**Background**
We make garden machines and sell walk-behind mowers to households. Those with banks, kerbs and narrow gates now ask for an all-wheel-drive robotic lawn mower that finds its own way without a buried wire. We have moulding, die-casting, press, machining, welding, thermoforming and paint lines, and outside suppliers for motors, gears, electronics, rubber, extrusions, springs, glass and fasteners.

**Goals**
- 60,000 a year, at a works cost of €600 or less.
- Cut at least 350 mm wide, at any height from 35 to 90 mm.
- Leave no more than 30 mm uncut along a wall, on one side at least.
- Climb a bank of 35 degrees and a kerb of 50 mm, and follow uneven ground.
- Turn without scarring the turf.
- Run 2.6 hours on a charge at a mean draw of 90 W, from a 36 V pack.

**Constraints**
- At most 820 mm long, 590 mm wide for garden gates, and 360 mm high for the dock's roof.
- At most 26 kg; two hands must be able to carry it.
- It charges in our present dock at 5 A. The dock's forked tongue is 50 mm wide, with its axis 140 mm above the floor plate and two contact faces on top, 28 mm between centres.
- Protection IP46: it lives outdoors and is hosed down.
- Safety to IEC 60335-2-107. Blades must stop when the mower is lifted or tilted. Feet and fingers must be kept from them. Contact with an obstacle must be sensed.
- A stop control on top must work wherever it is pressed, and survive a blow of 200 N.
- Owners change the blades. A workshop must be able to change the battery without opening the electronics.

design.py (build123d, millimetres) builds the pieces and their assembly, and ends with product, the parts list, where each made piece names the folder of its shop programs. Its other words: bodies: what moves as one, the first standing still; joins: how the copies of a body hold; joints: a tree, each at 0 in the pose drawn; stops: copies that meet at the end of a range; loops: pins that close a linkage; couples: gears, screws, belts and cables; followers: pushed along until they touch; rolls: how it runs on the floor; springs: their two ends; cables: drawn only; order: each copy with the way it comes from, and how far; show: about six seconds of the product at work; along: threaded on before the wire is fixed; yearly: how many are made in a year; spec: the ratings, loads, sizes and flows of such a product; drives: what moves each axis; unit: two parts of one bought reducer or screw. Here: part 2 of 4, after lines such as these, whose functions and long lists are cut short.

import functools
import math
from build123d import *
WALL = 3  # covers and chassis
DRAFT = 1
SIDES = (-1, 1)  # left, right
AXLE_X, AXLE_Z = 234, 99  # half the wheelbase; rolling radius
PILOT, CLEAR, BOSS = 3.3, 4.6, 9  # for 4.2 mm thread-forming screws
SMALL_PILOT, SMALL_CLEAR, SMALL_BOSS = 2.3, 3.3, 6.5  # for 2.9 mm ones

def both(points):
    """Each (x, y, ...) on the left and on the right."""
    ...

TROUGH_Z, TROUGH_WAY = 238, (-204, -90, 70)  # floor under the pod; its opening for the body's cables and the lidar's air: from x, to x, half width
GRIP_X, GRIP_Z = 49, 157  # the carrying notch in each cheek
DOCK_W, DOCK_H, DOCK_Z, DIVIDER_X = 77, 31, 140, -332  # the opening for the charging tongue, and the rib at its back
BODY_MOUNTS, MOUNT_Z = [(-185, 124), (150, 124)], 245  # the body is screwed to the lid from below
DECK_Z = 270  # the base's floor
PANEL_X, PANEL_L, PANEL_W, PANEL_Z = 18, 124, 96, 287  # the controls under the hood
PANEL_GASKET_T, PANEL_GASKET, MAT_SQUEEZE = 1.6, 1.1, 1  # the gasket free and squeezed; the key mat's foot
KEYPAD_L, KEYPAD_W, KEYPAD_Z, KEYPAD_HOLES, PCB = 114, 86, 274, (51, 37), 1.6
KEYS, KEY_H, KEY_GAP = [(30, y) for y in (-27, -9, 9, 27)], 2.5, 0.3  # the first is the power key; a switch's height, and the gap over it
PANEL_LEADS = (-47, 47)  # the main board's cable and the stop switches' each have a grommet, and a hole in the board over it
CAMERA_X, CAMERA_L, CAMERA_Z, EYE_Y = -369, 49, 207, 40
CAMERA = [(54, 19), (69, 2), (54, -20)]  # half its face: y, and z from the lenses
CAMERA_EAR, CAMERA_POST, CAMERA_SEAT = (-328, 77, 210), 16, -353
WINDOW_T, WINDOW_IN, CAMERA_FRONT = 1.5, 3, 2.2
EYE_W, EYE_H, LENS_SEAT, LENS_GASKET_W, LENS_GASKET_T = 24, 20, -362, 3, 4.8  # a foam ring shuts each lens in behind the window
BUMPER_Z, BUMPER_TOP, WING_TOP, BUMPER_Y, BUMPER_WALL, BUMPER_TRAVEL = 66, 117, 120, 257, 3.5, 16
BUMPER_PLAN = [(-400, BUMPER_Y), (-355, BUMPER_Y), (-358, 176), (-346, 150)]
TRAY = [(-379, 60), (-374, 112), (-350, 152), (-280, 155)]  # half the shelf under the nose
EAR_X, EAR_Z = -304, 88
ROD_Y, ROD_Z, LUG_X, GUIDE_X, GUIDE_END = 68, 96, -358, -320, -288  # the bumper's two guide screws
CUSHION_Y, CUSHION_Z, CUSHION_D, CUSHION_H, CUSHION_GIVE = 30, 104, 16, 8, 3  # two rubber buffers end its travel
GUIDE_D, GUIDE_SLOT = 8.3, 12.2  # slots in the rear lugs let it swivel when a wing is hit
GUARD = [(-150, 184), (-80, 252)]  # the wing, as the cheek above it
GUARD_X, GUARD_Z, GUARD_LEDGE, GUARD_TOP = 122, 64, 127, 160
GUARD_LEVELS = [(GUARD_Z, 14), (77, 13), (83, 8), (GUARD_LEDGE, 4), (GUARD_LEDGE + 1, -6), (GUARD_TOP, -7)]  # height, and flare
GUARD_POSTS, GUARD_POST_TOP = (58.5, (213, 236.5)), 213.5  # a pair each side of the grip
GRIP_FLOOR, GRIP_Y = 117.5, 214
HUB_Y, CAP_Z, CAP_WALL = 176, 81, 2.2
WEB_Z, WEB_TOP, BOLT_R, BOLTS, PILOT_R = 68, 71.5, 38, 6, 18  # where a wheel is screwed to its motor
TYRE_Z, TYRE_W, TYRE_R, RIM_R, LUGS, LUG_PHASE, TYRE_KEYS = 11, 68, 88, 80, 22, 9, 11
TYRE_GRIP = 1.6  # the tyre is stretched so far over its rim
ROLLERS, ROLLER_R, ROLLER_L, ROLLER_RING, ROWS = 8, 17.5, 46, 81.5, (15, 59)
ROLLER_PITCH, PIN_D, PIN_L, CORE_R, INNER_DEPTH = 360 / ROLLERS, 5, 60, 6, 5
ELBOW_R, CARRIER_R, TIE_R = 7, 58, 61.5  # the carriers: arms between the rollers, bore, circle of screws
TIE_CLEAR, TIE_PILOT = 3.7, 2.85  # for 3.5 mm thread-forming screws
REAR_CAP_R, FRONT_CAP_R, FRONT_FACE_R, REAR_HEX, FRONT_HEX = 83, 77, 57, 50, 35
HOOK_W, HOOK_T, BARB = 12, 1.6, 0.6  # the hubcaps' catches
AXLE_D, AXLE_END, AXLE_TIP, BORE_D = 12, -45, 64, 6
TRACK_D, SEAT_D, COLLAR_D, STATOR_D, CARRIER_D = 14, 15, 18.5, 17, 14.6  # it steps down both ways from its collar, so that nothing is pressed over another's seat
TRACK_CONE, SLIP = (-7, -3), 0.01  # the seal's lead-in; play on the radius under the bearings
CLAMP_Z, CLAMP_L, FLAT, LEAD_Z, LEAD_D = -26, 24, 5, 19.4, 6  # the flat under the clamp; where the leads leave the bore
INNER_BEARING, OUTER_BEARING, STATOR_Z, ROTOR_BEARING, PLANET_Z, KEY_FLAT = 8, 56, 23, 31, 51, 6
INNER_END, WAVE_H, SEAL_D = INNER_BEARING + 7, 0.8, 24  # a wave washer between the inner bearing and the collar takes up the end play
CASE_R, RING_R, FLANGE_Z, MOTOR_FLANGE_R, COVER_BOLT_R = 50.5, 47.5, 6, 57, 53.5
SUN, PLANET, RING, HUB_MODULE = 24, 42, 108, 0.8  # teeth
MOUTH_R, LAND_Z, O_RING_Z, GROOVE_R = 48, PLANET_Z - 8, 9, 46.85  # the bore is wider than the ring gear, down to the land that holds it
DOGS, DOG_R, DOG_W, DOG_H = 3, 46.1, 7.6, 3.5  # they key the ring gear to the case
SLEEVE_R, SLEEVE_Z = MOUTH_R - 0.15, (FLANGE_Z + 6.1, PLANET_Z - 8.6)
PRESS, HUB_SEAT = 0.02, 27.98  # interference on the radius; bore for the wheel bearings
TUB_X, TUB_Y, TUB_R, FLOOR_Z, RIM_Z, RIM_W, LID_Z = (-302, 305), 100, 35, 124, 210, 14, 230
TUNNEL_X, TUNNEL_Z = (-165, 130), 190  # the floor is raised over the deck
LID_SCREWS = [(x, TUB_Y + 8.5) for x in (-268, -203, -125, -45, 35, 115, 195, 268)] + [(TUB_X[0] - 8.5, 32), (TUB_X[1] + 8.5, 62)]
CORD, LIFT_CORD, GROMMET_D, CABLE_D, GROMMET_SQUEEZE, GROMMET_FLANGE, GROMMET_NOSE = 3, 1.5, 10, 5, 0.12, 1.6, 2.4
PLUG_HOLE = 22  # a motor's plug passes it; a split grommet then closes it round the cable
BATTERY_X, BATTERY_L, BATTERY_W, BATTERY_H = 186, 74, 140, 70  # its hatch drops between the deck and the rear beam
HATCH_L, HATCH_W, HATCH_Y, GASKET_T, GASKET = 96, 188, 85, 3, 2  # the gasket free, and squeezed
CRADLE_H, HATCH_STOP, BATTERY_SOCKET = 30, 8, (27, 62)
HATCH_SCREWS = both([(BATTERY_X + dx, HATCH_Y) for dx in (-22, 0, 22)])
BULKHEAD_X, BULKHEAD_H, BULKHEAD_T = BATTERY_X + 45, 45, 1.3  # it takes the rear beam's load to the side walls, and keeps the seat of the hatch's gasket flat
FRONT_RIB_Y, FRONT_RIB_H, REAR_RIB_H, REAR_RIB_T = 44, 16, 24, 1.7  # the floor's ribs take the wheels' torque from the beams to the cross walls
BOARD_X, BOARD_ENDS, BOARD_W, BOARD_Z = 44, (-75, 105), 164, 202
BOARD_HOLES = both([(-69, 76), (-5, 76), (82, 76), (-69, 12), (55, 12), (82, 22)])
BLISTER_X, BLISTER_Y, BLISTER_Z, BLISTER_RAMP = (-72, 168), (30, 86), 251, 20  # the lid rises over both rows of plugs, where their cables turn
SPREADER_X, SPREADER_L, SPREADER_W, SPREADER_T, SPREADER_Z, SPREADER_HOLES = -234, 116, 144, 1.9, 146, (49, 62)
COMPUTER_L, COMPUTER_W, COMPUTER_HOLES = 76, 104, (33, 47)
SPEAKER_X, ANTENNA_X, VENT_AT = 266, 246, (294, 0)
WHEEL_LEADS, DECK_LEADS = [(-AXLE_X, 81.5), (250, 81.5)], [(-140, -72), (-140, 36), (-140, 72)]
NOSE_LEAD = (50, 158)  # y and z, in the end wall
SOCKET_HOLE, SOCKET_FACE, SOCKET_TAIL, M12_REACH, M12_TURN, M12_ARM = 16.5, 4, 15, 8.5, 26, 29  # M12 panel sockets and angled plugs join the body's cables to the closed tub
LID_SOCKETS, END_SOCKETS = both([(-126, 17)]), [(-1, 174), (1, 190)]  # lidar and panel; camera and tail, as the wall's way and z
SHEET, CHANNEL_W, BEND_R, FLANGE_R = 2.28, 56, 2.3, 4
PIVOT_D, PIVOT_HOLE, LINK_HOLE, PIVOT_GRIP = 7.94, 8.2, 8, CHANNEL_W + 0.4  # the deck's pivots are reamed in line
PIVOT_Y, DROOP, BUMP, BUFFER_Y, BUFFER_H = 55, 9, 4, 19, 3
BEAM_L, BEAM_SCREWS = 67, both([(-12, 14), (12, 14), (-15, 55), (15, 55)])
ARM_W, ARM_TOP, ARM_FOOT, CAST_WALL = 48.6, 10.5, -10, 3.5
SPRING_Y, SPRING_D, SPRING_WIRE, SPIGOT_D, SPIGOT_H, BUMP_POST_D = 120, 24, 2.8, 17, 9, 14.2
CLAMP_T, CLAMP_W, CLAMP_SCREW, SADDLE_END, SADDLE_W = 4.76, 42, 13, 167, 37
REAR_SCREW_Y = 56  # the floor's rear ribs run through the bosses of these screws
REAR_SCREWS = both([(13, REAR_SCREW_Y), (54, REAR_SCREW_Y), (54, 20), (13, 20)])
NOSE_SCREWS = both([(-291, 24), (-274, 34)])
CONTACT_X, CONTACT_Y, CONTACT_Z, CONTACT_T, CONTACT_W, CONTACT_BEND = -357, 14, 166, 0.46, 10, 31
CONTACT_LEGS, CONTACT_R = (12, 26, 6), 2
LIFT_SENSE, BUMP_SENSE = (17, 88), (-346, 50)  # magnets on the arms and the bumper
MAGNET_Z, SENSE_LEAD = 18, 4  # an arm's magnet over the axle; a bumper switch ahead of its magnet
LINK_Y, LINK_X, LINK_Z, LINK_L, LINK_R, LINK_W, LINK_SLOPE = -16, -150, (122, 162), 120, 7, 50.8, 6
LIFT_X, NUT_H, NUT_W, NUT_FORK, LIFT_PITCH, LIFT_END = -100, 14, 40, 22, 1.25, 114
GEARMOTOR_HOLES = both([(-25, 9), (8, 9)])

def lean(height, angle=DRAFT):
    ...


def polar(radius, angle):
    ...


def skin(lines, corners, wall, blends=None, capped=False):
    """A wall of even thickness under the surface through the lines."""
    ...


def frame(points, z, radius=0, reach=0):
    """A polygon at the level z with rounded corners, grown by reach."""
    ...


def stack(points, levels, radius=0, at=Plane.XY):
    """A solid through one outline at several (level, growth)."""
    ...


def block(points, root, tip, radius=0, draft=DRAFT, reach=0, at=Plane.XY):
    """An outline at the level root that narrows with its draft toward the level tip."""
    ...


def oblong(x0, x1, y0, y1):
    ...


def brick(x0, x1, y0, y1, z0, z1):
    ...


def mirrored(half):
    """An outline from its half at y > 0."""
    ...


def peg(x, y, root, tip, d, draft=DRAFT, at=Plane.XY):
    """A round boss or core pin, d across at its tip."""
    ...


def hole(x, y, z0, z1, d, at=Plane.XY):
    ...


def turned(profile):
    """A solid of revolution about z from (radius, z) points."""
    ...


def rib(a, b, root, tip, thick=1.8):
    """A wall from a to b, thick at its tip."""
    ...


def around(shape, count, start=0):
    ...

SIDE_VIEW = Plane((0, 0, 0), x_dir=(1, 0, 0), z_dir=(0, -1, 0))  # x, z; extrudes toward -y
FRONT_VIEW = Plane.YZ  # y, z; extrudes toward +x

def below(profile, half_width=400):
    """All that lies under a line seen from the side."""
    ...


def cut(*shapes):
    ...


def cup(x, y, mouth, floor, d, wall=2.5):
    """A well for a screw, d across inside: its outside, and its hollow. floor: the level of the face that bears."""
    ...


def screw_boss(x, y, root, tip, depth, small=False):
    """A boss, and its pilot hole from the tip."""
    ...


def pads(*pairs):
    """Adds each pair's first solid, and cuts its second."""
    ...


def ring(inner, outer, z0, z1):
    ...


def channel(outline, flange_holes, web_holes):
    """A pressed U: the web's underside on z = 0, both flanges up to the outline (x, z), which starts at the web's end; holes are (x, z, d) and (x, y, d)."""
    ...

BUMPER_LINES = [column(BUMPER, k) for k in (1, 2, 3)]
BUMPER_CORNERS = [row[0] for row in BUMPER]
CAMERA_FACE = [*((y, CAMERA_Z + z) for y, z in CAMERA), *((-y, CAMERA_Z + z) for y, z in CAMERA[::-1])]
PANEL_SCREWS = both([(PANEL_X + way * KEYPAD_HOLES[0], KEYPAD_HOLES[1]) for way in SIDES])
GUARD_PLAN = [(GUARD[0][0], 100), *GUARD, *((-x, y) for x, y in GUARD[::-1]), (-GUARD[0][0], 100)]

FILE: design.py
def make_panel_cover():
    plan, at = oblong(-PANEL_L / 2, PANEL_L / 2, -PANEL_W / 2, PANEL_W / 2), Plane((PANEL_X, 0, 0))
    with BuildPart() as cover:
        add(block(plan, DECK_Z + PANEL_GASKET, PANEL_Z, 8, 2, at=at))
        cut(block(plan, DECK_Z - 1, PANEL_Z - 2, 8, 2, -2, at))
        pads(*(screw_boss(x, y, PANEL_Z - 1, KEYPAD_Z + PCB, 9, True) for x, y in PANEL_SCREWS))
        cut(*(hole(x, y, PANEL_Z - 3, PANEL_Z + 1, 12.6, at) for x, y in KEYS))
    return cover.part


def make_panel_gasket():
    with BuildPart() as gasket:
        with BuildSketch():
            RectangleRounded(PANEL_L + 2, PANEL_W + 2, 9)
            RectangleRounded(PANEL_L - 6, PANEL_W - 6, 5, mode=Mode.SUBTRACT)
        extrude(amount=PANEL_GASKET_T)
    return gasket.part


def make_key_mat():
    """A silicone tray that the cover presses onto the board, with four keys over its switches."""
    z0, z1, x = KEYPAD_Z + PCB, PANEL_Z - 2, KEYS[0][0]
    with BuildPart() as mat:
        add([block(oblong(x - 11, x + 11, -38, 38), z0 - MAT_SQUEEZE, z1, 4), *(peg(u, v, z1 - 1, PANEL_Z + 2, 11.6) for u, v in KEYS)])
        cut(block(oblong(x - 8.6, x + 8.6, -35.6, 35.6), z0 - 2, z1 - 1.2, 3))
        add([peg(u, v, z1, z0 + KEY_H + KEY_GAP, 4) for u, v in KEYS])
    return mat.part


def make_keypad_board():
    with BuildPart() as board:
        with BuildSketch():
            Rectangle(KEYPAD_L, KEYPAD_W)
            with GridLocations(2 * KEYPAD_HOLES[0], 2 * KEYPAD_HOLES[1], 2, 2):
                Circle(1.6, mode=Mode.SUBTRACT)
            with Locations(*[(x, 0) for x in PANEL_LEADS]):
                Circle(GROMMET_D / 2, mode=Mode.SUBTRACT)
        extrude(amount=PCB)
    return board.part


def eye(y):
    """The opening before a lens, seen from the front."""
    return oblong(y - EYE_W / 2, y + EYE_W / 2, CAMERA_Z - EYE_H / 2, CAMERA_Z + EYE_H / 2)


def make_lens_gasket():
    with BuildPart() as gasket:
        with BuildSketch():
            RectangleRounded(EYE_W + 2 * LENS_GASKET_W, EYE_H + 2 * LENS_GASKET_W, 4 + LENS_GASKET_W)
            RectangleRounded(EYE_W, EYE_H, 4, mode=Mode.SUBTRACT)
        extrude(amount=LENS_GASKET_T)
    return gasket.part


def make_camera_housing():
    back, (ex, ey, ez) = CAMERA_X + CAMERA_L, CAMERA_EAR
    with BuildPart() as housing:
        add(stack(CAMERA_FACE, [(CAMERA_X, -1.2), (CAMERA_X + 1.2, 0), (back, 0.6)], 5, FRONT_VIEW))
        add([block(oblong(side * 64, side * (ey + 6), ez - 3, ez), back, back - 19, 0, 0.5, at=FRONT_VIEW) for side in SIDES])  # ears
        add([block(oblong(y - 3, y + 3, CAMERA_Z + 18, CAMERA_Z + CAMERA[0][1] + 1.1), back, back - 24, 0, 0.5, at=FRONT_VIEW) for y in range(-33, 34, 11)])  # cooling ribs
        cut(block(CAMERA_FACE, back + 1, CAMERA_X + WINDOW_T + CAMERA_FRONT, 5, 0.7, -1.9, FRONT_VIEW), block(CAMERA_FACE, CAMERA_X - 1, CAMERA_X + WINDOW_T, 5, reach=-WINDOW_IN, at=FRONT_VIEW))
        add([peg(y, CAMERA_Z, CAMERA_X + WINDOW_T + 1, CAMERA_SEAT, SMALL_BOSS, at=FRONT_VIEW) for y in (-CAMERA_POST, CAMERA_POST)])
        cut(*(peg(y, CAMERA_Z, CAMERA_SEAT + 1, CAMERA_SEAT - 11, SMALL_PILOT - 0.2, 0.5, FRONT_VIEW) for y in (-CAMERA_POST, CAMERA_POST)),
            *(block(eye(y), CAMERA_X, CAMERA_X + 6, 4, 0, at=FRONT_VIEW) for y in (-EYE_Y, EYE_Y)),
            *(block([(ex - 1.7, y - 1.65), (back + 1, y - 1.85), (back + 1, y + 1.85), (ex - 1.7, y + 1.65)], ez - 4, ez + 1, draft=0) for y in (-ey, ey)))
    return housing.part


def make_camera_window():
    with BuildPart() as window:
        add(block(CAMERA_FACE, CAMERA_X + WINDOW_T, CAMERA_X, 5, reach=-WINDOW_IN - 0.3, at=FRONT_VIEW))
    return window.part


def bumper_tray(depth=0.0):
    """The shelf with its ears, or the room under it."""
    return block(mirrored(TRAY), BUMPER_TOP - depth, EAR_Z - depth, 14, -DRAFT if depth else DRAFT, 1 - depth * 1.1)


def bumper_outline():
    """What is left of the blade, seen from above and from the front."""
    half = [(BUMPER_Y + 1, BUMPER_Z), (BUMPER_Y, WING_TOP), (180, WING_TOP), (168, BUMPER_TOP - 0.6)]
    front = block([*half, *((-y, z) for y, z in half[::-1])], -400, -300, 5, 0, at=FRONT_VIEW)
    return front & block(mirrored(BUMPER_PLAN), BUMPER_Z - 1, WING_TOP + 1, draft=0, reach=2)


def bumper_moulding():
    stop, struck = GUIDE_X - BUMPER_TRAVEL - CUSHION_GIVE, GUIDE_X - CUSHION_H - BUMPER_TRAVEL
    edge = [(-400, BUMPER_TOP - 5), (-358, BUMPER_TOP - 5), (-346, EAR_Z + 0.5), (EAR_X - 0.6, EAR_Z + 0.5), (EAR_X, 125), (-200, 125)]
    tray = bumper_tray().cut(below(edge), brick(stop, -200, -ROD_Y - 20, ROD_Y + 20, 0, 130))
    with BuildPart() as bumper:
        add(skin(BUMPER_LINES, BUMPER_CORNERS, BUMPER_WALL) & bumper_outline())
        add(tray)
        cut(bumper_tray(WALL))
        for y in (-ROD_Y, ROD_Y):  # lugs for the guide screws
            add([block(oblong(LUG_X - 4, LUG_X, y - 14, y + 14), BUMPER_TOP - 1, ROD_Z - 10, draft=0.5, reach=0.1),
                 *(rib((LUG_X - 16, y + dy), (LUG_X - 2, y + dy), BUMPER_TOP - 1, ROD_Z - 4, 2) for dy in (-12, 12))])
        for y in (-CUSHION_Y, CUSHION_Y):  # lugs that strike the buffers
            add([block(oblong(struck - 3, struck, y - 10, y + 10), BUMPER_TOP - 1, CUSHION_Z - 9, draft=0.5, reach=0.1),
                 *(rib((LUG_X - 16, y + dy), (struck - 1.5, y + dy), BUMPER_TOP - 1, CUSHION_Z - 7, 1.6) for dy in (-6, 6))])
    return bumper.part


def make_bumper():
    with BuildPart() as bumper:
        add(bumper_moulding())
        cut(*(hole(y, ROD_Z, LUG_X - 5, LUG_X + 1, 6.6, FRONT_VIEW) for y in (-ROD_Y, ROD_Y)))
    return bumper.part


def guard_body(depth=0.0):
    """The guard's shape less the hand's recess, or the room that lies depth inside it."""
    levels = [(z - depth * (k in (0, 3, 4, 5)), flare - depth) for k, (z, flare) in enumerate(GUARD_LEVELS)]
    recess = block(oblong(-GRIP_X + 1, GRIP_X - 1, GRIP_Y, 290), GUARD_TOP + 2, GRIP_FLOOR - depth, 5, reach=depth)
    return stack(GUARD_PLAN, levels, 28) - recess


def guard_outline():
    return block(oblong(-GUARD_X, GUARD_X, 150, 300), GUARD_Z - 4, GUARD_TOP + 4)


def make_guard():
    inboard = [(-140, 150), (-140, 166), (-72, 226), (-68, 226), (-66, GRIP_Y - 7)]
    wing = Vector(*GUARD[1]) - Vector(*GUARD[0])
    with BuildPart() as guard:
        add(guard_body())
        cut(guard_body(WALL))
        add(guard_outline(), mode=Mode.INTERSECT)
        cut(block([*inboard, *((-x, y) for x, y in inboard[::-1])], GUARD_TOP - WALL - 1, GUARD_TOP + 1, draft=0))
        feet = [Vector(*GUARD[1]) - wing.normalized() * s for s in (12, 24, 36, 48)]  # ribs on the ledge
        out = Vector(-wing.Y, wing.X).normalized()
        add([rib(*((way * (p + out * r).X, (p + out * r).Y) for r in (-7.5, 3)), GUARD_LEDGE - 1, GUARD_LEDGE + 5.5) for p in feet for way in SIDES])
        cut(*(hole(way * GUARD_POSTS[0], y, GUARD_TOP - 4, GUARD_TOP + 1, CLEAR) for way in SIDES for y in GUARD_POSTS[1]))
    return guard.part


# ---------------------------------------------------------------- Wheels
def roller_frame(angle):
    """Along a roller's pin, in the plane where the carriers meet."""
    return Plane(Rot(0, 0, angle) * Pos(ROLLER_RING, 0, 0) * Rot(90, 0, 0))


def make_roller():
    half = ROLLER_L / 2
    barrel = lambda z: math.sqrt(AXLE_Z ** 2 - z * z) - ROLLER_RING
    with BuildPart() as roller:
        with BuildSketch(Plane.XZ):
            with BuildLine():
                ThreePointArc((barrel(half), -half), (ROLLER_R, 0), (barrel(half), half))
                Polyline((barrel(half), half), (CORE_R, half), (CORE_R, -half), (barrel(half), -half))
            tread = make_face()
            fillet(tread.vertices().group_by(Axis.X)[-1], 2.5)
            with Locations(*[(barrel(z), z) for z in (-15, -7.5, 7.5, 15)], (ROLLER_R + 0.1, 0)):
                Circle(0.5, mode=Mode.SUBTRACT)  # tread grooves
        revolve(axis=Axis.Z)
        for k, z in enumerate((-11.25, -3.75, 3.75, 11.25)):
            with Locations((0, 0, z)), PolarLocations(barrel(z), 6, 30 * k):
                Box(1, 1.6, 5, rotation=(0, -math.degrees(math.asin(z / AXLE_Z)), 0), mode=Mode.SUBTRACT)  # staggered sipes
    return roller.part


def make_roller_core():
    r, end = PIN_D / 2 + 0.1, ROLLER_L / 2 + 0.5
    with BuildPart() as core:
        add(turned([(r, 0), (r + lean(end, 0.55), -end), (CORE_R, -end), (CORE_R, end), (r + lean(end, 0.55), end)]))
    return core.part


def carrier_half(depth, tie_angle, flare=1):
    """A ring with a spoke between each two rollers that holds half of their pins. It lies under z = 0, a spoke on +x. flare: the way of its bore's draft."""
    end, half, neck = ROLLER_L / 2 + 1, ROLLER_PITCH / 2, 2.6
    corner = lambda r: tuple(Vector(r, -end).rotate(Axis.Z, half))[:2]
    waist, knee = end / math.sin(math.radians(half)) + neck / math.tan(math.radians(half)), ROLLER_RING / math.cos(math.radians(half))
    wedge = block(mirrored([(CARRIER_R + 1, neck + 1.5), (waist, neck), corner(ROLLER_RING - 1), (knee - 1.1, 0)]), 0, 0.2 - ELBOW_R, draft=1)
    arm = hole(0, 0, end - 0.2, end + 16, 2 * ELBOW_R, roller_frame(half)) & brick(0, 120, 0, 40, -20, 0)
    pocket = block(mirrored([(CARRIER_R + 3.6, 1.8), (waist, 1), (waist + 2, 1), (knee - 6.5, 3.9), (knee - 5.6, 1.5), (knee + 2.4, 1.5)]), 1, 2.8 - ELBOW_R, draft=2).fuse(
        block(oblong(knee + 1, knee + 4.2, -2.6, 2.6), 1, -2.4, draft=2))
    spoke = wedge.fuse(arm, arm.mirror(Plane.XZ)).cut(pocket, *(hole(0, 0, -PIN_L / 2 - 0.2, PIN_L / 2 + 0.2, PIN_D, roller_frame(a)) for a in (-half, half)))
    hoop = turned([(CARRIER_R, 0), (CARRIER_R + 3.2, 0), (CARRIER_R + 3.2 - lean(depth, 0.7), -depth), (CARRIER_R + flare * lean(depth, 0.7), -depth)])
    posts = peg(*polar(TIE_R, tie_angle), 0, -depth, 7.2, 0.6) & ring(CARRIER_R + 1, 90, -depth, 0)
    return hoop.fuse(*around(spoke, ROLLERS), *around(posts, ROLLERS))


def tie_holes(angle, depth, d):
    return around(peg(*polar(TIE_R, angle), -depth - 1, 1, d, 0.5), ROLLERS)


def make_middle_carrier():
    depth = (ROWS[1] - ROWS[0]) / 2
    with BuildPart() as carrier:
        add(carrier_half(depth, ROLLER_PITCH / 4))
        cut(*tie_holes(ROLLER_PITCH / 4, depth, TIE_CLEAR))
    return carrier.part


def make_inner_carrier():
    with BuildPart() as carrier:
        add(carrier_half(INNER_DEPTH, -ROLLER_PITCH / 4))
        cut(*tie_holes(-ROLLER_PITCH / 4, INNER_DEPTH, TIE_CLEAR))
    return carrier.part


def hook_radius(hexagon):
    """The outer face of a hubcap's catches, just outside its hexagon."""
    return hexagon * math.cos(math.radians(30)) + 3


def web_holes(hexagon):
    """Pilot bore, screw holes and the slots for the hubcap, in a wheel's web."""
    r = hook_radius(hexagon) + 0.1
    return [hole(0, 0, WEB_Z - 1, WEB_TOP + 1, 2 * PILOT_R + 0.3), *around(hole(BOLT_R, 0, WEB_Z - 1, WEB_TOP + 1, 4.5), BOLTS),
            *around(brick(r - HOOK_T - 1.6, r, -HOOK_W / 2 - 0.4, HOOK_W / 2 + 0.4, WEB_Z - 1, WEB_TOP + 1), 3, 90)]


def make_outer_carrier():
    """In the wheel's own coordinates."""
    depth, over = WEB_TOP - ROWS[1], Pos(0, 0, ROWS[1]) * Rot(0, 0, ROLLER_PITCH / 2) * Rot(180, 0, 0)
    with BuildPart() as carrier:
        add([over * carrier_half(depth, -ROLLER_PITCH / 4, -1), hole(0, 0, WEB_Z, WEB_TOP, 2 * CARRIER_R + 1.2)])
        cut(*web_holes(FRONT_HEX), *(over * h for h in tie_holes(-ROLLER_PITCH / 4, depth, TIE_PILOT)))
    return carrier.part


def drum(z):
    """The rim's outer radius, with its draft."""
    return RIM_R - lean(z - TYRE_Z, 0.6)


def tyre_keys(reach=0.0):
    return around(block(oblong(RIM_R - 2 - 20 * reach, RIM_R + 2, -2, 2), TYRE_Z - reach * 5, 60 + reach, draft=0.6, reach=reach), TYRE_KEYS, LUG_PHASE)


def make_rim():
    top = CAP_Z - 5
    with BuildPart() as rim:
        add(turned([(RIM_R - 3.6, TYRE_Z - 3), (RIM_R + 4, TYRE_Z - 3), (RIM_R + 4, TYRE_Z), (RIM_R, TYRE_Z), (drum(top), top), (drum(top) - 2.4, top), (drum(top) - 2.6, WEB_TOP), (0, WEB_TOP), (0, WEB_Z), (RIM_R - 4.3, WEB_Z)]))
        brace = rib((CASE_R + 4, 0), (RIM_R - 2.5, 0), WEB_Z + 1, 30, 2) & turned([(CASE_R + 4, WEB_Z + 1), (CASE_R + 5, WEB_Z - 6), (RIM_R - 3, 31), (RIM_R, 31), (RIM_R, WEB_Z + 1)])
        add([*tyre_keys(), *around(brace, 12, 15)])
        cut(*web_holes(REAR_HEX))
    return rim.part


def make_tyre():
    middle, top, seat = TYRE_Z + TYRE_W / 2, TYRE_Z + TYRE_W, CAP_Z - 4.6
    with BuildPart() as tyre:
        add(turned([(RIM_R - TYRE_GRIP, TYRE_Z), (TYRE_R - 1.5, TYRE_Z), (TYRE_R - 0.5, TYRE_Z + 1), (TYRE_R, middle), (TYRE_R - 0.5, top - 1), (TYRE_R - 1.5, top), (REAR_CAP_R + 0.4, top), (REAR_CAP_R + 0.3, seat), (drum(seat) - TYRE_GRIP, seat)]))
        for edge, phase in ((top - 0.6, LUG_PHASE), (TYRE_Z + 0.6, LUG_PHASE + 180 / LUGS)):
            way = math.copysign(1, edge - middle)
            blade = block([(TYRE_R - 2, -3.8), (AXLE_Z, -1.4), (AXLE_Z, 1.4), (TYRE_R - 2, 3.8)], middle, edge, draft=0.5)
            heel = block([(TYRE_R - 2, -8), (AXLE_Z - 1, -4.5), (AXLE_Z - 1, 0), (TYRE_R - 2, 0)], middle, middle + way * 3.5, draft=2)
            add(around(blade.fuse(heel), LUGS, phase))
        cut(*tyre_keys(0.1))
    return tyre.part


def hubcap_features(hexagon, face_r):
    """Sunk hexagon with three spokes and a badge, crescents, ribs and catches: what is added, then cut, then added, then cut."""
    under, floor, r = CAP_Z - 0.6 - CAP_WALL, CAP_Z - 3.6, hook_radius(hexagon)
    face, badge, six = CAP_Z - 0.6, hexagon * 0.44, [polar(hexagon, 60 * k) for k in range(6)]
    spoke = Solid.make_loft([Wire.make_polygon([(x, -w - 2.5, floor - 0.5), (x, w + 2.5, floor - 0.5), (x, w, z), (x, -w, z)]) for x, w, z in ((badge - 1.5, badge * 0.3, face - 0.2), (hexagon * 0.85, hexagon * 0.3, floor + 0.9))])
    hook = Solid.extrude(Face(Wire.make_polygon([(x, -HOOK_W / 2, z) for x, z in ((r - HOOK_T - 0.3, under + 0.5), (r, under + 0.5), (r, WEB_Z - 0.1), (r + BARB, WEB_Z - 0.1), (r + BARB, WEB_Z - 0.7), (r - 0.6, WEB_Z - 3.4), (r - HOOK_T, WEB_Z - 3.4))])), (0, HOOK_W, 0))
    hook &= block(oblong(r - 5, r + 5, -HOOK_W / 2, HOOK_W / 2), under + 0.5, WEB_Z - 4)
    crescent = ring(face_r * 0.8, face_r * 0.89, face - 0.9, CAP_Z + 1) - hole(-face_r * 0.32, 0, face - 2, CAP_Z + 2, face_r * 2.3)
    ribs = [brick(face_r * 0.69, face_r * 0.78, y - 0.7, y + 0.7, face - 0.5, CAP_Z + 1) for y in (k * face_r * 0.045 for k in range(-4, 5))]
    return ([stack(six, [(under + 0.5, 1.2), (floor - 2, -1.2)], 2)],
            [stack(six, [(face + 0.2, 0), (floor, -2.5)], 2), *around(crescent, 3, 30), *(q for b in ribs for q in around(b, 3, 30)),
             *around(brick(r, r + 1.8, -hexagon * 0.44, hexagon * 0.44, face - 0.6, CAP_Z + 1), 3, 90)],
            [*around(spoke, 3, 30), turned([(0, floor - 0.5), (badge, floor - 0.5), (badge - 0.4, CAP_Z - 1), (badge - 2.5, CAP_Z), (0, CAP_Z)]), *around(hook, 3, 90)],
            [peg(0, 0, floor - 3, CAP_Z - CAP_WALL, 2 * badge - 5.6, 10), *hook_windows(hexagon)])

def hook_windows(hexagon):
    r = hook_radius(hexagon)
    return around(block(oblong(r, r + 1.5, -HOOK_W / 2 - 0.3, HOOK_W / 2 + 0.3), WEB_Z - 0.1, CAP_Z + 1, draft=-DRAFT), 3, 90)


def hubcap(profile, hexagon, face_r):
    with BuildPart() as cap:
        add(turned(profile))
        for shapes, mode in zip(hubcap_features(hexagon, face_r), (Mode.ADD, Mode.SUBTRACT) * 2):
            add(shapes, mode=mode)
    return cap.part


def make_rear_hubcap():
    r, face, under = REAR_CAP_R, CAP_Z - 0.6, CAP_Z - 0.6 - CAP_WALL
    return hubcap([(0, face), (r - 6, face), (r - 5, face - 0.7), (r - 4, face), (r - 1.5, face - 0.3), (r, face - 2), (r, CAP_Z - 4.5), (r - 2, CAP_Z - 4.5), (r - 2.8, under - 0.3),
                   (r - 8.2, under - 0.3), (r - 8.4, WEB_TOP), (r - 9.8, WEB_TOP), (r - 10, under), (0, under)], REAR_HEX, r - 3)


def make_front_hubcap():
    r, f, face, under = FRONT_CAP_R, FRONT_FACE_R, CAP_Z - 0.6, CAP_Z - 0.6 - CAP_WALL
    return hubcap([(0, face), (f - 2, face), (f, face - 1.5), (f + 0.3, face - 4.4), (f + 2.5, face - 4.4), (r - 5, face - 0.6), (r - 1, face - 0.6), (r, face - 1.6), (r, face - 3), (r - 5, face - 3),
                   (f + 3, face - 6.7), (f - 0.6, face - 6.7), (f - 0.7, WEB_TOP), (f - 2.1, WEB_TOP), (f - 2.4, under), (0, under)], FRONT_HEX, f)


# ---------------------------------------------------------------- Hub motor
def axle_profile():
    """Diameter and z, from the inboard end to the collar; and from the outboard end to the collar."""
    shoulder, seat, tip, step = INNER_END + WAVE_H, SEAT_D - 2 * SLIP, AXLE_D - 2 * SLIP, ROTOR_BEARING + 10.5
    return ([(AXLE_D - 1.2, AXLE_END), (AXLE_D, AXLE_END + 0.6), (AXLE_D, TRACK_CONE[0]), (TRACK_D, TRACK_CONE[1]), (TRACK_D, INNER_BEARING - 0.8), (seat, INNER_BEARING - 0.2), (seat, shoulder), (COLLAR_D, shoulder)],
            [(tip - 1, AXLE_TIP), (tip, AXLE_TIP - 0.5), (tip, OUTER_BEARING), (CARRIER_D - 0.6, OUTER_BEARING), (CARRIER_D, OUTER_BEARING - 0.3), (CARRIER_D, step + 0.8), (seat, step), (seat, ROTOR_BEARING),
             (STATOR_D - 0.6, ROTOR_BEARING), (STATOR_D, ROTOR_BEARING - 0.3), (STATOR_D, STATOR_Z), (COLLAR_D, STATOR_Z)])


def make_axle():
    (inboard, outboard), bore_end = axle_profile(), LEAD_Z + 3.5
    with BuildPart() as axle:
        add(turned([(BORE_D / 2, AXLE_END), *((d / 2, z) for d, z in [*inboard, *outboard[::-1]]), (0, AXLE_TIP), (0, bore_end + 1.8), (BORE_D / 2, bore_end)]))
        cut(brick(-9, 9, -9, -FLAT, CLAMP_Z - CLAMP_L / 2 - 0.1, CLAMP_Z + CLAMP_L / 2 + 0.1), brick(-9, 9, -9, -KEY_FLAT, PLANET_Z, OUTER_BEARING + 0.1), hole(0, LEAD_Z, 0.5, 10, LEAD_D, SIDE_VIEW))
    return axle.part


def make_lead_bush():
    """It lines the axle's cross hole, and is set in the compound that pots the leads."""
    return ring(LEAD_D / 2 - 0.5, LEAD_D / 2 - 0.05, BORE_D / 2, COLLAR_D / 2 + 0.5)


def case_casting(stock=0.0):
    """The motor case; stock lies on the seats that are turned."""
    end, top, r = OUTER_BEARING + 1, WEB_Z + 2, RING_R - stock
    bore = [(MOUTH_R - stock, FLANGE_Z - stock), (r - 0.6, PLANET_Z)] if stock else [
        (MOUTH_R + 0.5, FLANGE_Z), (MOUTH_R, FLANGE_Z + 0.5), (MOUTH_R, LAND_Z), (RING_R, LAND_Z + 1), (RING_R, PLANET_Z + 0.5)]
    seat = [(13.6, OUTER_BEARING - stock), (13.3, OUTER_BEARING + 7.6)] if stock else [(14.4, OUTER_BEARING), (HUB_SEAT / 2, OUTER_BEARING + 0.4), (HUB_SEAT / 2, OUTER_BEARING + 8)]
    return turned([*bore, (RING_R - 2.5, bore[-1][1]), (RING_R - 2.8, end), (17.3, end), (17.2, seat[0][1]), *seat, (11.5, seat[-1][1]), (11.3, top - 3.5), (0, top - 3.5), (0, top), (PILOT_R - 0.6, top), (PILOT_R - 0.1, top - 0.5),
                   (PILOT_R + 0.2, end + 3), (CASE_R - 4, end + 3), (CASE_R - 0.3, end - 1), (CASE_R + 0.4, FLANGE_Z + 6), (MOTOR_FLANGE_R - 0.2, FLANGE_Z + 6), (MOTOR_FLANGE_R, FLANGE_Z - stock)]).fuse(
        *around(peg(BOLT_R, 0, end + 2, WEB_Z, 8, 3), BOLTS)).cut(
        *around(block(oblong(DOG_R - 4, DOG_R, -DOG_W / 2, DOG_W / 2), PLANET_Z - 0.2, PLANET_Z + DOG_H + 0.5, 0.5, 2, 0.26), DOGS))


def make_motor_case():
    with BuildPart() as case:
        add(case_casting())
        with Locations((0, 0, WEB_Z)), PolarLocations(BOLT_R, BOLTS):
            Hole(2, 7.7)
        with Locations((0, 0, FLANGE_Z + 6)), PolarLocations(COVER_BOLT_R, BOLTS, 30):
            Hole(1.5, 7)
    return case.part


def cover_casting(stock=0.0):
    """The motor cover; stock lies on the seats that are turned."""
    z0, z1, top, r = FLANGE_Z - 3.5, FLANGE_Z + 6, INNER_END, MOUTH_R - 0.05
    if stock:
        spigot = [(r + stock, z1), (r + stock + 0.2, FLANGE_Z + stock), (MOTOR_FLANGE_R, FLANGE_Z + stock)]
        bores = [(SEAL_D / 2 - 0.7, -2), (SEAL_D / 2 - 0.5, INNER_BEARING + stock), (13.3, INNER_BEARING + stock), (13.6, top)]
    else:
        spigot = [(r - 0.5, z1), (r, z1 - 0.5), (r, O_RING_Z + 1), (GROOVE_R, O_RING_Z + 1), (GROOVE_R, O_RING_Z - 1), (r, O_RING_Z - 1), (r, FLANGE_Z), (MOTOR_FLANGE_R, FLANGE_Z)]
        bores = [(SEAL_D / 2, -2), (SEAL_D / 2, INNER_BEARING), (HUB_SEAT / 2, INNER_BEARING), (HUB_SEAT / 2, top - 0.4), (14.4, top)]
    return turned([*bores, (17, top), (17.4, FLANGE_Z), (r - 4.2, FLANGE_Z), (r - 3.9, z1), *spigot, (MOTOR_FLANGE_R - 0.1, z0), (15.7, z0), (15.5, -2)])


def make_motor_cover():
    with BuildPart() as cover:
        add(cover_casting())
        with Locations((0, 0, FLANGE_Z)), PolarLocations(COVER_BOLT_R, BOLTS, 30):
            Hole(1.7, 4)
    return cover.part


def make_stator_core():
    with BuildPart() as core:
        add(turned([(STATOR_D / 2 - PRESS, STATOR_Z), (19, STATOR_Z), (19, 14), (37.5, 14), (37.5, 28), (19, 28), (19, STATOR_Z + 3), (11, STATOR_Z + 3), (11, ROTOR_BEARING - 1), (STATOR_D / 2 - PRESS, ROTOR_BEARING - 1)]))
        with Locations((0, 0, 21)), PolarLocations(31, 18):
            Box(14, 2.4, 16, mode=Mode.SUBTRACT)  # slots
    return core.part


def make_stator_winding():
    with BuildPart() as winding:
        add([ring(24, 35, 10.6, 14), ring(24, 35, 28, 31.4), *around(brick(25, 34, -1.1, 1.1, 13, 29), 18)])
    return winding.part


def make_hall_board():
    return ring(21, 37, 9, 10.6)


def make_rotor():
    z = ROTOR_BEARING
    return turned([(38, 13), (42.5, 13), (42.5, z + 4), (15, z + 4), (15, z + 11), (10.5, z + 11), (10.5, z + 10), (12 - PRESS / 4, z + 10), (12 - PRESS / 4, z), (15, z), (15, z + 2), (40.5, z + 2), (40.5, 29), (38, 29)])


def make_sun_gear():
    """Teeth are drawn as their pitch circle."""
    z, r = ROTOR_BEARING, SUN * HUB_MODULE / 2
    return turned([(15 - PRESS, z + 5), (17, z + 5), (17, z + 12.4), (r, z + 12.4), (r, PLANET_Z - 0.5), (SEAT_D / 2 + 0.3, PLANET_Z - 0.5), (SEAT_D / 2 + 0.3, z + 11), (15 - PRESS, z + 11)])


def make_planet_carrier():
    orbit, top = (SUN + PLANET) * HUB_MODULE / 2, OUTER_BEARING - 0.6
    with BuildPart() as carrier:
        with BuildSketch(Plane.XY.offset(PLANET_Z)):
            Circle(orbit + 6)
            with BuildSketch(mode=Mode.SUBTRACT):
                Circle(CARRIER_D / 2 - PRESS)
                with Locations((0, -KEY_FLAT - 5)):
                    Rectangle(20, 10, mode=Mode.SUBTRACT)
        extrude(amount=top - PLANET_Z)
        add([*around(hole(orbit, 0, PLANET_Z - 7, PLANET_Z - 0.5, PLANET * HUB_MODULE - 0.2), 3), *around(hole(orbit, 0, PLANET_Z - 1, PLANET_Z + 1, 8), 3)])
    return carrier.part


def make_ring_gear():
    """With the shield that keeps the grease from the motor. It slides into its land, and can be turned there until its dogs find their pockets."""
    pitch, z, r = RING * HUB_MODULE / 2, PLANET_Z - 8.5, RING_R - 0.03
    return turned([(17.6, z), (r, z), (r, PLANET_Z), (r - 0.5, PLANET_Z + 0.5), (pitch, PLANET_Z + 0.5), (pitch, z + 0.5), (17.6, z + 0.5)]).fuse(
        *around(brick(pitch + 0.6, DOG_R, -DOG_W / 2, DOG_W / 2, PLANET_Z, PLANET_Z + DOG_H), DOGS))


def make_gear_sleeve():
    """Between the cover and the ring gear, which it keeps on its dogs."""
    (z0, z1), r = SLEEVE_Z, SLEEVE_R
    with BuildPart() as sleeve:
        add(turned([(r - 2.2, z0), (r, z0), (r - lean(z1 - z0, 0.6), z1), (r - 2.2 + lean(z1 - z0, 0.6), z1)]))
    return sleeve.part


def make_axle_seal():
    """Squeezed between the cable and the axle's bore."""
    r = BORE_D / 2
    return turned([(CABLE_D / 2, AXLE_END - 1.5), (r + 1.5, AXLE_END - 1.5), (r + 1.5, AXLE_END), (r + 0.15, AXLE_END), (r + 0.15, AXLE_END + 10), (CABLE_D / 2, AXLE_END + 10)])


def make_bearing_ring(inner, outer, width):
    return ring(inner / 2, outer / 2, 0, width)


def ball_row(bore, outside, width, ball):
    """The room that a bearing's balls sweep."""
    return Solid.make_torus((bore + outside) / 4, ball / 2, Plane.XY.offset(width / 2))


def make_wheel_bearing(bore, outside, width, land, ball):
    """The inner ring with its row of balls, and the outer ring with its seals, whose groove keeps them."""
    return (make_bearing_ring(bore, land, width).fuse(ball_row(bore, outside, width, ball)), make_bearing_ring(land + 0.6, outside, width) - ball_row(bore, outside, width, ball + 0.1))


def make_shaft_seal():
    r, outer = TRACK_D / 2, SEAL_D / 2
    return turned([(r, 0), (outer, 0), (outer, 7), (outer - 1.4, 7), (outer - 1.4, 1.6), (r + 1.4, 1.6), (r + 1.4, 5.6), (r, 5), (r + 0.6, 1.6)])


def make_o_ring():
    """As it sits, squeezed in its groove."""
    with BuildPart() as seal:
        with BuildSketch(Plane.XZ), Locations(((GROOVE_R + MOUTH_R) / 2, 0)):
            Circle(0.75)
        revolve(axis=Axis.Z)
    return seal.part


# ---------------------------------------------------------------- Chassis
TUB_PLAN = oblong(*TUB_X, -TUB_Y, TUB_Y)
LID_HOLES = both(LID_SCREWS)
FLOOR_LEADS, NOSE_LEADS = both(WHEEL_LEADS), [(side * NOSE_LEAD[0], NOSE_LEAD[1]) for side in SIDES]
FRONT_SCREWS = [(x - AXLE_X, y) for x, y in BEAM_SCREWS]
BACK_SCREWS = [(x + AXLE_X, y) for x, y in REAR_SCREWS]
BRACKET_SCREWS = [(LINK_X, LINK_Y + dy) for dy in (-13, 13)]
LIFT_SCREWS = [(LIFT_X - x, LINK_Y + y) for x, y in GEARMOTOR_HOLES]
BOARD_SCREWS = [(BOARD_X + x, y) for x, y in BOARD_HOLES]
SPREADER_SCREWS = both([(SPREADER_X + way * SPREADER_HOLES[0], SPREADER_HOLES[1]) for way in SIDES])
FLANGE_Z0 = RIM_Z - 4
BUMP_Z = AXLE_Z + Vector(SPRING_Y - PIVOT_Y, ARM_TOP + SPIGOT_H + BUFFER_H).rotate(Axis.Z, BUMP).Y  # where an arm's buffer meets the post in its spring
LID_GROOVE = (TUB_PLAN, TUB_R, 0.8, RIM_Z, CORD)  # outline, corner, reach, face, cord
LIFT_GROOVE = (oblong(LIFT_X - 12.2, LIFT_X + 29.2, LINK_Y - 13.3, LINK_Y + 13.3), 5, 0, TUNNEL_Z + WALL, LIFT_CORD)


def tub_body(depth=0.0):
    """The tub's shape under its flange, or the room inside it."""
    tunnel = block(oblong(*TUNNEL_X, -130, 130), TUNNEL_Z + depth, FLOOR_Z - 10, draft=-DRAFT, reach=depth)
    return block(TUB_PLAN, RIM_Z + (1 if depth else -1), FLOOR_Z + depth, TUB_R, reach=-depth) - tunnel


def cord_groove(plan, radius, reach, face, cord):
    """It squeezes its cord by a quarter."""
    top, floor, half = face + 0.5, face - cord * 0.75, cord * 0.6 + 0.12
    return stack(plan, [(top, reach + half), (floor, reach + half - 0.06)], radius) - stack(plan, [(top + 1, reach - half), (floor - 1, reach - half + 0.08)], radius)


def end_wall(way, z, y=0):
    """On the tub's outer face at the nose (-1) or the tail, looking outward; x points to the left."""
    return Plane((TUB_X[way > 0] - way * lean(RIM_Z - 1 - z), y, z), x_dir=(0, -1, 0), z_dir=(way, 0, -lean(1)))


END_HOLES = [*((end_wall(-1, z, y), PLUG_HOLE) for y, z in NOSE_LEADS), *((end_wall(way, z), SOCKET_HOLE) for way, z in END_SOCKETS)]


def tub_moulding():
    inside, raised = FLOOR_Z + WALL, TUNNEL_Z + WALL
    with BuildPart() as tub:
        add([tub_body(), block(TUB_PLAN, RIM_Z, FLANGE_Z0, TUB_R, reach=RIM_W)])
        for side in SIDES:  # seats for the suspension springs
            add([block(oblong(-AXLE_X - 17, -AXLE_X + 17, side * TUB_Y, side * (SPRING_Y + 14)), RIM_Z, FLANGE_Z0, 9), peg(-AXLE_X, side * SPRING_Y, FLANGE_Z0 + 1, BUMP_Z, BUMP_POST_D)])
            cut(peg(-AXLE_X, side * SPRING_Y, RIM_Z + 1, BUMP_Z + WALL, BUMP_POST_D - 5.6))
            for xs, reach in (((-AXLE_X - 15, -AXLE_X + 15), SPRING_Y + 6), ((135, 165, 215, 242), TUB_Y + 11)):  # outer ribs
                wedge = block([(side * 90, RIM_Z - 2), (side * reach, RIM_Z - 2), (side * (reach - 1), FLANGE_Z0 - 4), (side * (TUB_Y + 0.5), FLOOR_Z + 12), (side * 90, FLOOR_Z + 12)], -400, 400, draft=0, at=FRONT_VIEW)
                add([rib((x, side * 96), (x, side * 135), RIM_Z - 1, FLOOR_Z + 11, 1.3) & wedge for x in xs])
        add([rib((x, y), (x - math.copysign(10, x), y) if abs(y) < TUB_Y else (x, y - math.copysign(10, y)), RIM_Z - 1, RIM_Z - 15) for x, y in LID_HOLES])
        cut(tub_body(WALL), cord_groove(*LID_GROOVE), cord_groove(*LIFT_GROOVE), block(oblong(BATTERY_X - 41, BATTERY_X + 41, -74, 74), FLOOR_Z - 1, inside + 1, 5, 0))
        add([rib((TUNNEL_X[0], y), (TUNNEL_X[1], y), raised - 1, raised + 5) for y in (-54, 54)])
        add(rib((BULKHEAD_X, 2 - TUB_Y), (BULKHEAD_X, TUB_Y - 2), inside - 1, inside + BULKHEAD_H, BULKHEAD_T))
        for side in SIDES:  # ribs over the front and the rear beam
            add([rib((TUB_X[0] + WALL, side * FRONT_RIB_Y), (TUNNEL_X[0] - WALL, side * FRONT_RIB_Y), inside - 1, inside + FRONT_RIB_H),
                 rib((BULKHEAD_X, side * REAR_SCREW_Y), (TUB_X[1] - WALL, side * REAR_SCREW_Y), inside - 1, inside + REAR_RIB_H, REAR_RIB_T)])
        pads(*(screw_boss(x, y, RIM_Z - 1, RIM_Z - 16, 0)[:1] + screw_boss(x, y, RIM_Z - 16, RIM_Z, 14.3)[1:] for x, y in LID_HOLES),
             *((peg(x, y, z + 1, z + 16.5, BOSS), screw_boss(x, y, z + 16, z, 14.6)[1]) for z, spots in ((FLOOR_Z, FRONT_SCREWS + BACK_SCREWS + NOSE_SCREWS + HATCH_SCREWS), (TUNNEL_Z, BRACKET_SCREWS)) for x, y in spots),
             *(screw_boss(x, y, raised - 1, BOARD_Z, 9, True) for x, y in BOARD_SCREWS), *(screw_boss(x, y, inside - 1, SPREADER_Z, 18) for x, y in SPREADER_SCREWS))
        cut(*(hole(x, y, z - 1, z + WALL + 1, PLUG_HOLE) for z, leads in ((FLOOR_Z, FLOOR_LEADS), (TUNNEL_Z, DECK_LEADS)) for x, y in leads), hole(*VENT_AT, FLOOR_Z - 1, inside + 1, GROMMET_D),
            hole(LIFT_X, LINK_Y, TUNNEL_Z - 1, raised + 1, 11), *(hole(x, y, TUNNEL_Z - 1, raised + 1, 3.4) for x, y in LIFT_SCREWS),
            *(hole(SPEAKER_X + x, y, FLOOR_Z - 1, inside + 1, 4) for x, y in [(0, 0), *(polar(8, 60 * k) for k in range(6))]))
    return tub.part


def make_tub():
    with BuildPart() as tub:
        add(tub_moulding())
        cut(*(hole(0, 0, -WALL - 1, 1, d, at) for at, d in END_HOLES))
    return tub.part


def lid_body(depth=0.0):
    return stack(TUB_PLAN, [(RIM_Z + 1 - depth, -0.5 - depth * 0.2), (LID_Z - depth, -13 - depth * 0.55)], TUB_R)


def blister(side, depth=0.0):
    """The lid's rise over a row of plugs, or the room under it."""
    (x0, x1), (y0, y1) = BLISTER_X, BLISTER_Y
    level = lambda z, end, flank: frame(oblong(x0 + end, x1 - end, side * (y0 + flank), side * (y1 - flank)), z - depth, 9 - depth)
    return Solid.make_loft([level(LID_Z - 1, depth * 0.45, depth), level(BLISTER_Z, depth * 0.45 + BLISTER_RAMP, depth + 1)], ruled=True)


def lid_towers():
    return [cup(x, y, RIM_Z, MOUNT_Z, 10, 2.5) for x, y in both(BODY_MOUNTS)]


def make_lid():
    under, top = LID_Z - WALL, FLOOR_Z - GASKET + BATTERY_H + 3
    with BuildPart() as lid:
        add([block(TUB_PLAN, RIM_Z, RIM_Z + WALL, TUB_R, reach=RIM_W), lid_body(), *(blister(side) for side in SIDES)])
        add([block(oblong(x - 10, x + 10, math.copysign(TUB_Y, y), y + math.copysign(10, y)), RIM_Z, RIM_Z + WALL, 8) for x, y in both(BODY_MOUNTS)])
        add([rib((x + dx, math.copysign(TUB_Y - 16, y)), (x + dx, y - math.copysign(3, y)), RIM_Z + 1, LID_Z - 0.5) for x, y in both(BODY_MOUNTS) for dx in (-5, 5)])  # they carry the towers when it is lifted
        cut(stack(TUB_PLAN, [(RIM_Z - 1, -2.4), (under, -14.8)], TUB_R), *(blister(side, WALL) for side in SIDES))
        pads(*lid_towers())
        add([rib((x, -y), (x, y), LID_Z - 1, TROUGH_Z - WALL) for x, y in ((-83, 66), (62, 24), (180, 60))])  # the shell rests on these
        add([rib((BATTERY_X - 14, y), (BATTERY_X + 24, y), under + 1, top, 1.4) for y in (-40, -16, 16, 40)])  # they hold the battery down
        cut(*(hole(x, y, RIM_Z - 1, RIM_Z + WALL + 1, CLEAR) for x, y in LID_HOLES), *(hole(x, y, MOUNT_Z - 4, MOUNT_Z + 1, CLEAR) for x, y in both(BODY_MOUNTS)),
            *(hole(x, y, under - 1, LID_Z + 1, SOCKET_HOLE) for x, y in LID_SOCKETS))
    return lid.part


def cord_ring(plan, radius, reach, face, cord):
    with BuildPart() as seal:
        path = frame(plan, face - cord * 0.375, radius, reach)
        with BuildSketch(Plane(path.position_at(0), z_dir=path.tangent_at(0))):
            Circle(cord / 2)
        sweep(path=path)
    return seal.part


def make_lid_seal():
    return cord_ring(*LID_GROOVE)


def make_lift_seal():
    return cord_ring(*LIFT_GROOVE)


def make_hatch():
    top, plan, cradle = FLOOR_Z - GASKET, oblong(-HATCH_L / 2, HATCH_L / 2, -HATCH_W / 2, HATCH_W / 2), oblong(-BATTERY_L / 2, BATTERY_L / 2, -BATTERY_W / 2, BATTERY_W / 2)
    with BuildPart() as hatch:
        add([block(plan, top, top - WALL, 10), block(cradle, top - 1, top + CRADLE_H, 2, reach=3)])
        add([peg(x - BATTERY_X, y, top - 1, FLOOR_Z, HATCH_STOP) for x, y in HATCH_SCREWS])  # the screws clamp these, not the gasket
        cut(block(cradle, top + CRADLE_H + 1, top, 2, reach=0.9), *(hole(x - BATTERY_X, y, top - 4, FLOOR_Z + 1, CLEAR) for x, y in HATCH_SCREWS))
    return hatch.part


def make_hatch_gasket():
    with BuildPart() as gasket:
        with BuildSketch():
            RectangleRounded(HATCH_L, HATCH_W, 10)
            RectangleRounded(BATTERY_L + 8, BATTERY_W + 8, 5, mode=Mode.SUBTRACT)
            with Locations(*[(x - BATTERY_X, y) for x, y in HATCH_SCREWS]):
                Circle(HATCH_STOP / 2 + 0.4, mode=Mode.SUBTRACT)
        extrude(amount=GASKET_T)
    return gasket.part


def make_main_board():
    with BuildPart() as board:
        with BuildSketch():
            Polygon(*oblong(*BOARD_ENDS, -BOARD_W / 2, BOARD_W / 2), align=None)
            with Locations(*BOARD_HOLES):
                Circle(1.6, mode=Mode.SUBTRACT)
        extrude(amount=PCB)
    return board.part


SPREADER_PUNCHES = [*((x - SPREADER_X, y, CLEAR) for x, y in SPREADER_SCREWS), *((x, y, 3.4) for x, y in both([(way * COMPUTER_HOLES[0], COMPUTER_HOLES[1]) for way in SIDES]))]


def make_heat_spreader():
    with BuildPart() as plate:
        with BuildSketch():
            RectangleRounded(SPREADER_L, SPREADER_W, 6)
            for x, y, d in SPREADER_PUNCHES:
                with Locations((x, y)):
                    Circle(d / 2, mode=Mode.SUBTRACT)
        extrude(amount=SPREADER_T)
    return plate.part


def dock_pocket(wall=0.0):
    """The funnel that takes the dock's tongue."""
    half, low, high = DOCK_W / 2 + wall, DOCK_Z - DOCK_H / 2, DOCK_Z + DOCK_H / 2
    if wall:
        return block(mirrored([(-380, half + 0.8), (-312, half - 10.5)]), FLOOR_Z - 2, high + wall, 0)
    funnel = Solid.make_loft([FRONT_VIEW * frame(oblong(-w, w, z0, z1), x, 2) for x, w, z0, z1 in ((-381, half, low, high), (-315.5, half - 11, low + 0.8, high - 0.8))])
    return funnel - block(oblong(-1.1, 1.1, low - 2, high + 2), -314, DIVIDER_X, at=FRONT_VIEW)


def guide_core(y):
    """A guide screw's way: a slot in the rear lug, a hole in the front one."""
    slot = block(oblong(y - GUIDE_SLOT / 2, y + GUIDE_SLOT / 2, ROD_Z - GUIDE_D / 2, ROD_Z + GUIDE_D / 2), GUIDE_END + 45, GUIDE_END - 6, GUIDE_D / 2 - 0.5, 0.6, lean(51, 0.6) + 0.05, FRONT_VIEW)
    return slot.fuse(hole(y, ROD_Z, GUIDE_X - 1, GUIDE_END, GUIDE_D, FRONT_VIEW))


def make_nose_bracket():
    roof, under = DOCK_Z + DOCK_H / 2 + WALL, FLOOR_Z - WALL
    mouth = Plane((-376, 0, under), z_dir=(1, 0, -0.19))
    with BuildPart() as nose:
        add([dock_pocket(WALL), block(mirrored([(-380, 42.4), (-362, 42.4), (-358, ROD_Y + 16), (GUIDE_END + 2, ROD_Y + 16), (-266, 42)]), under, FLOOR_Z, draft=0)])
        split(bisect_by=mouth)
        for y in (-ROD_Y, ROD_Y):
            add([*(block(oblong(x, x + 4, y - 12, y + 12), under + 1, ROD_Z - 11, draft=0.5, reach=0.22) for x in (GUIDE_X, GUIDE_END - 4)),
                 *(rib((GUIDE_X + 2, y + dy), (GUIDE_END - 2, y + dy), under + 1, ROD_Z - 5, 2) for dy in (-10, 10))])
        for y in (-CUSHION_Y, CUSHION_Y):  # seats for the buffers
            add([block(oblong(GUIDE_X, GUIDE_X + 3, y - 10, y + 10), under + 1, CUSHION_Z - 9, draft=0.5, reach=0.16),
                 *(rib((GUIDE_X + 1.5, y + dy), (GUIDE_X + 20, y + dy), under + 1, CUSHION_Z - 7, 1.6) for dy in (-6, 6))])
        pads(*(screw_boss(CONTACT_X, y, roof - 1, CONTACT_Z, 9.4, True) for y in (-CONTACT_Y, CONTACT_Y)))
        cut(dock_pocket(), *(brick(CONTACT_X + 14, CONTACT_X + 40, y - 6, y + 6, roof - 6, roof + 1) for y in (-CONTACT_Y, CONTACT_Y)), *(hole(x, y, under - 1, FLOOR_Z + 1, CLEAR) for x, y in NOSE_SCREWS))
        cut(guide_core(-ROD_Y), guide_core(ROD_Y))
    return nose.part


def make_charging_contact():
    """The screw hole lies at the origin, the foot's underside on z = 0."""
    foot, leg, tip = CONTACT_LEGS
    def edge(lift):
        a, down, up = math.radians(CONTACT_BEND), CONTACT_R + lift, CONTACT_R + CONTACT_T - lift
        way = lambda t: Vector(math.cos(t), math.sin(t))
        start, c1 = Vector(-5, lift), Vector(foot - 5, -CONTACT_R)
        first = [c1 + way(math.pi / 2 - a * k / 2) * down for k in range(3)]
        c2 = first[2] + way(-a) * leg + way(math.pi / 2 - a) * up
        second = [c2 + way(-math.pi / 2 - a + a * k) * up for k in range(3)]
        end = second[2] + way(a) * tip
        return [Edge.make_line(start, first[0]), Edge.make_three_point_arc(*first), Edge.make_line(first[2], second[0]), Edge.make_three_point_arc(*second), Edge.make_line(second[2], end)], start, end
    (low, a0, a1), (high, b0, b1) = edge(0), edge(CONTACT_T)
    with BuildPart() as contact:
        extrude(SIDE_VIEW * Face(Wire([*low, *high, Edge.make_line(a0, b0), Edge.make_line(a1, b1)])), CONTACT_W / 2, both=True)
        cut(hole(0, 0, -1, 2, SMALL_CLEAR))
    return contact.part


# ---------------------------------------------------------------- Suspension and axles
BEAM_DROP = FLOOR_Z - AXLE_Z
BEAM = ([(-BEAM_L, 0), (-BEAM_L, BEAM_DROP + 10), (BEAM_L, BEAM_DROP + 10)], [(y, BEAM_DROP, PIVOT_HOLE) for y in (-PIVOT_Y, PIVOT_Y)], [(y, x, CLEAR) for x, y in BEAM_SCREWS])
CLAMP_Y = HUB_Y + CLAMP_Z
ARM_SIDE = [(10, -26), (ARM_W / 2 + lean(ARM_FOOT, 1.5), -11), (ARM_W / 2 + lean(ARM_FOOT, 1.5), 14), (SADDLE_W / 2, SADDLE_END - PIVOT_Y)]
ARM_PLAN = [*ARM_SIDE, *((-x, y) for x, y in ARM_SIDE[::-1])]
REAR_PLAN, REAR_FOOT = mirrored([(2, 98), (-SADDLE_W / 2, 124), (-SADDLE_W / 2, SADDLE_END), (SADDLE_W / 2, SADDLE_END), (SADDLE_W / 2, 130), (66, 76)]), -14  # swept back behind the battery's hatch


def make_front_beam():
    return channel(*BEAM)


def cast_trough(plan, foot, radius):
    """A casting's deck with walls all round, open below; and its hollow."""
    return block(plan, foot, ARM_TOP, radius, 1.5), block(plan, foot - 1, ARM_TOP - CAST_WALL, radius, 2, -CAST_WALL)


def saddle(y0, side, foot):
    """The cradle for a motor's axle with its two bosses, and what is cut from it. y0: the casting's origin."""
    near, far, y = side * (HUB_Y + AXLE_END + 3) - y0, side * SADDLE_END - y0, side * CLAMP_Y - y0
    r, at = AXLE_D / 2 + 0.03, Plane((0, 0, 0), x_dir=(-1, 0, 0), z_dir=(0, 1, 0))
    solid = [block(oblong(-r - 3.5, r + 3.5, near, far - side * 2), ARM_TOP - 1, -FLAT + 0.3, draft=1.5), block(oblong(-17.4, 17.4, y - 5, y + 5), ARM_TOP - 1, -FLAT + 0.3, draft=2)]
    groove = hole(0, 0, near - side * 5, far + side * 5, 2 * r, at).fuse(block([(-r, 0), (r, 0), (r + 0.5, foot - 2), (-r - 0.5, foot - 2)], near - side * 5, far + side * 5, draft=0, at=at))
    cores = [peg(x, y, -FLAT, ARM_TOP + 0.2, 3, 2) for x in (-CLAMP_SCREW, CLAMP_SCREW)]
    return solid, [groove, *cores, block(oblong(-30, 30, y - CLAMP_L / 2 - 0.4, y + CLAMP_L / 2 + 0.4), foot - 2, -FLAT + 0.3, draft=2, reach=0.5)]


def clamp_holes(y, d):
    return [hole(x, y, -FLAT, ARM_TOP + 0.2, d) for x in (-CLAMP_SCREW, CLAMP_SCREW)]


def arm_casting():
    """The pivot lies on the x axis, the arm points to +y."""
    half, seat = ARM_W / 2, SPRING_Y - PIVOT_Y
    outside, hollow = cast_trough(ARM_PLAN, ARM_FOOT, 3)
    stop = BEAM_DROP - SHEET - BUFFER_H
    face = lambda y, angle: (y, (stop - y * math.sin(math.radians(angle))) / math.cos(math.radians(angle)))
    ridge = block([(-24, 0), face(-23, -DROOP), face(0, -DROOP), (17, 0)], -5, 5, draft=0, at=FRONT_VIEW) & rib((0, -30), (0, 30), ARM_TOP - 1, stop + 1, 5)
    solid, cuts = saddle(PIVOT_Y, 1, ARM_FOOT)
    with BuildPart() as arm:
        add(outside)
        cut(hollow)
        add([*solid, ridge, peg(0, seat, ARM_TOP - 1, ARM_TOP + SPIGOT_H, SPIGOT_D - 0.6, 2), rib((-half + 2, 18), (half - 2, 18), ARM_TOP - 1, ARM_FOOT + 3, 2.5),
             *(block(oblong(way * (half - 6.5), way * (half - 2), -9, 9), ARM_TOP - 1, ARM_FOOT + 0.5, draft=2) for way in SIDES)])
        pads(*((peg(x, y, ARM_TOP - 1, MAGNET_Z + 2, 9.6, 2), peg(x, y, MAGNET_Z + 3, MAGNET_Z, 6.1, 3)) for x, y in ((way * LIFT_SENSE[0], LIFT_SENSE[1] - PIVOT_Y) for way in SIDES)))
        cut(*cuts, peg(0, seat, ARM_TOP - 5, ARM_TOP + 6, SPIGOT_D - 7, 3), block(oblong(-8, 8, 22, 51), ARM_TOP - 5, ARM_TOP + 1, 4, 2))  # the motor's plug passes the window
    return arm.part


def make_swing_arm():
    with BuildPart() as arm:
        add(arm_casting())
        cut(hole(0, 0, -30, 30, 10, FRONT_VIEW), *clamp_holes(CLAMP_Y - PIVOT_Y, 5))
    return arm.part


def rear_towers():
    return [cup(x, y, ARM_TOP - CAST_WALL, BEAM_DROP, 10, 3) for x, y in REAR_SCREWS]


def rear_beam_casting():
    """The axle lies on the y axis."""
    outside, hollow = cast_trough(REAR_PLAN, REAR_FOOT, 4)
    with BuildPart() as beam:
        add(outside)
        cut(hollow)
        add([rib((4, y), (64, y), ARM_TOP - 1, REAR_FOOT + 3, 2.5) for y in (-38, 38)])
        pads(*rear_towers())
        for side in SIDES:
            solid, cuts = saddle(0, side, REAR_FOOT)
            add(solid)
            cut(*cuts, block(oblong(8, 24, side * 72, side * 102), ARM_TOP - 5, ARM_TOP + 1, 4, 2))
        cut(block(oblong(24, 43, -30, 30), ARM_TOP - 5, ARM_TOP + 1, 8, 2), *(peg(x, y, BEAM_DROP - 4, BEAM_DROP + 1, CLEAR, 2) for x, y in REAR_SCREWS))
    return beam.part
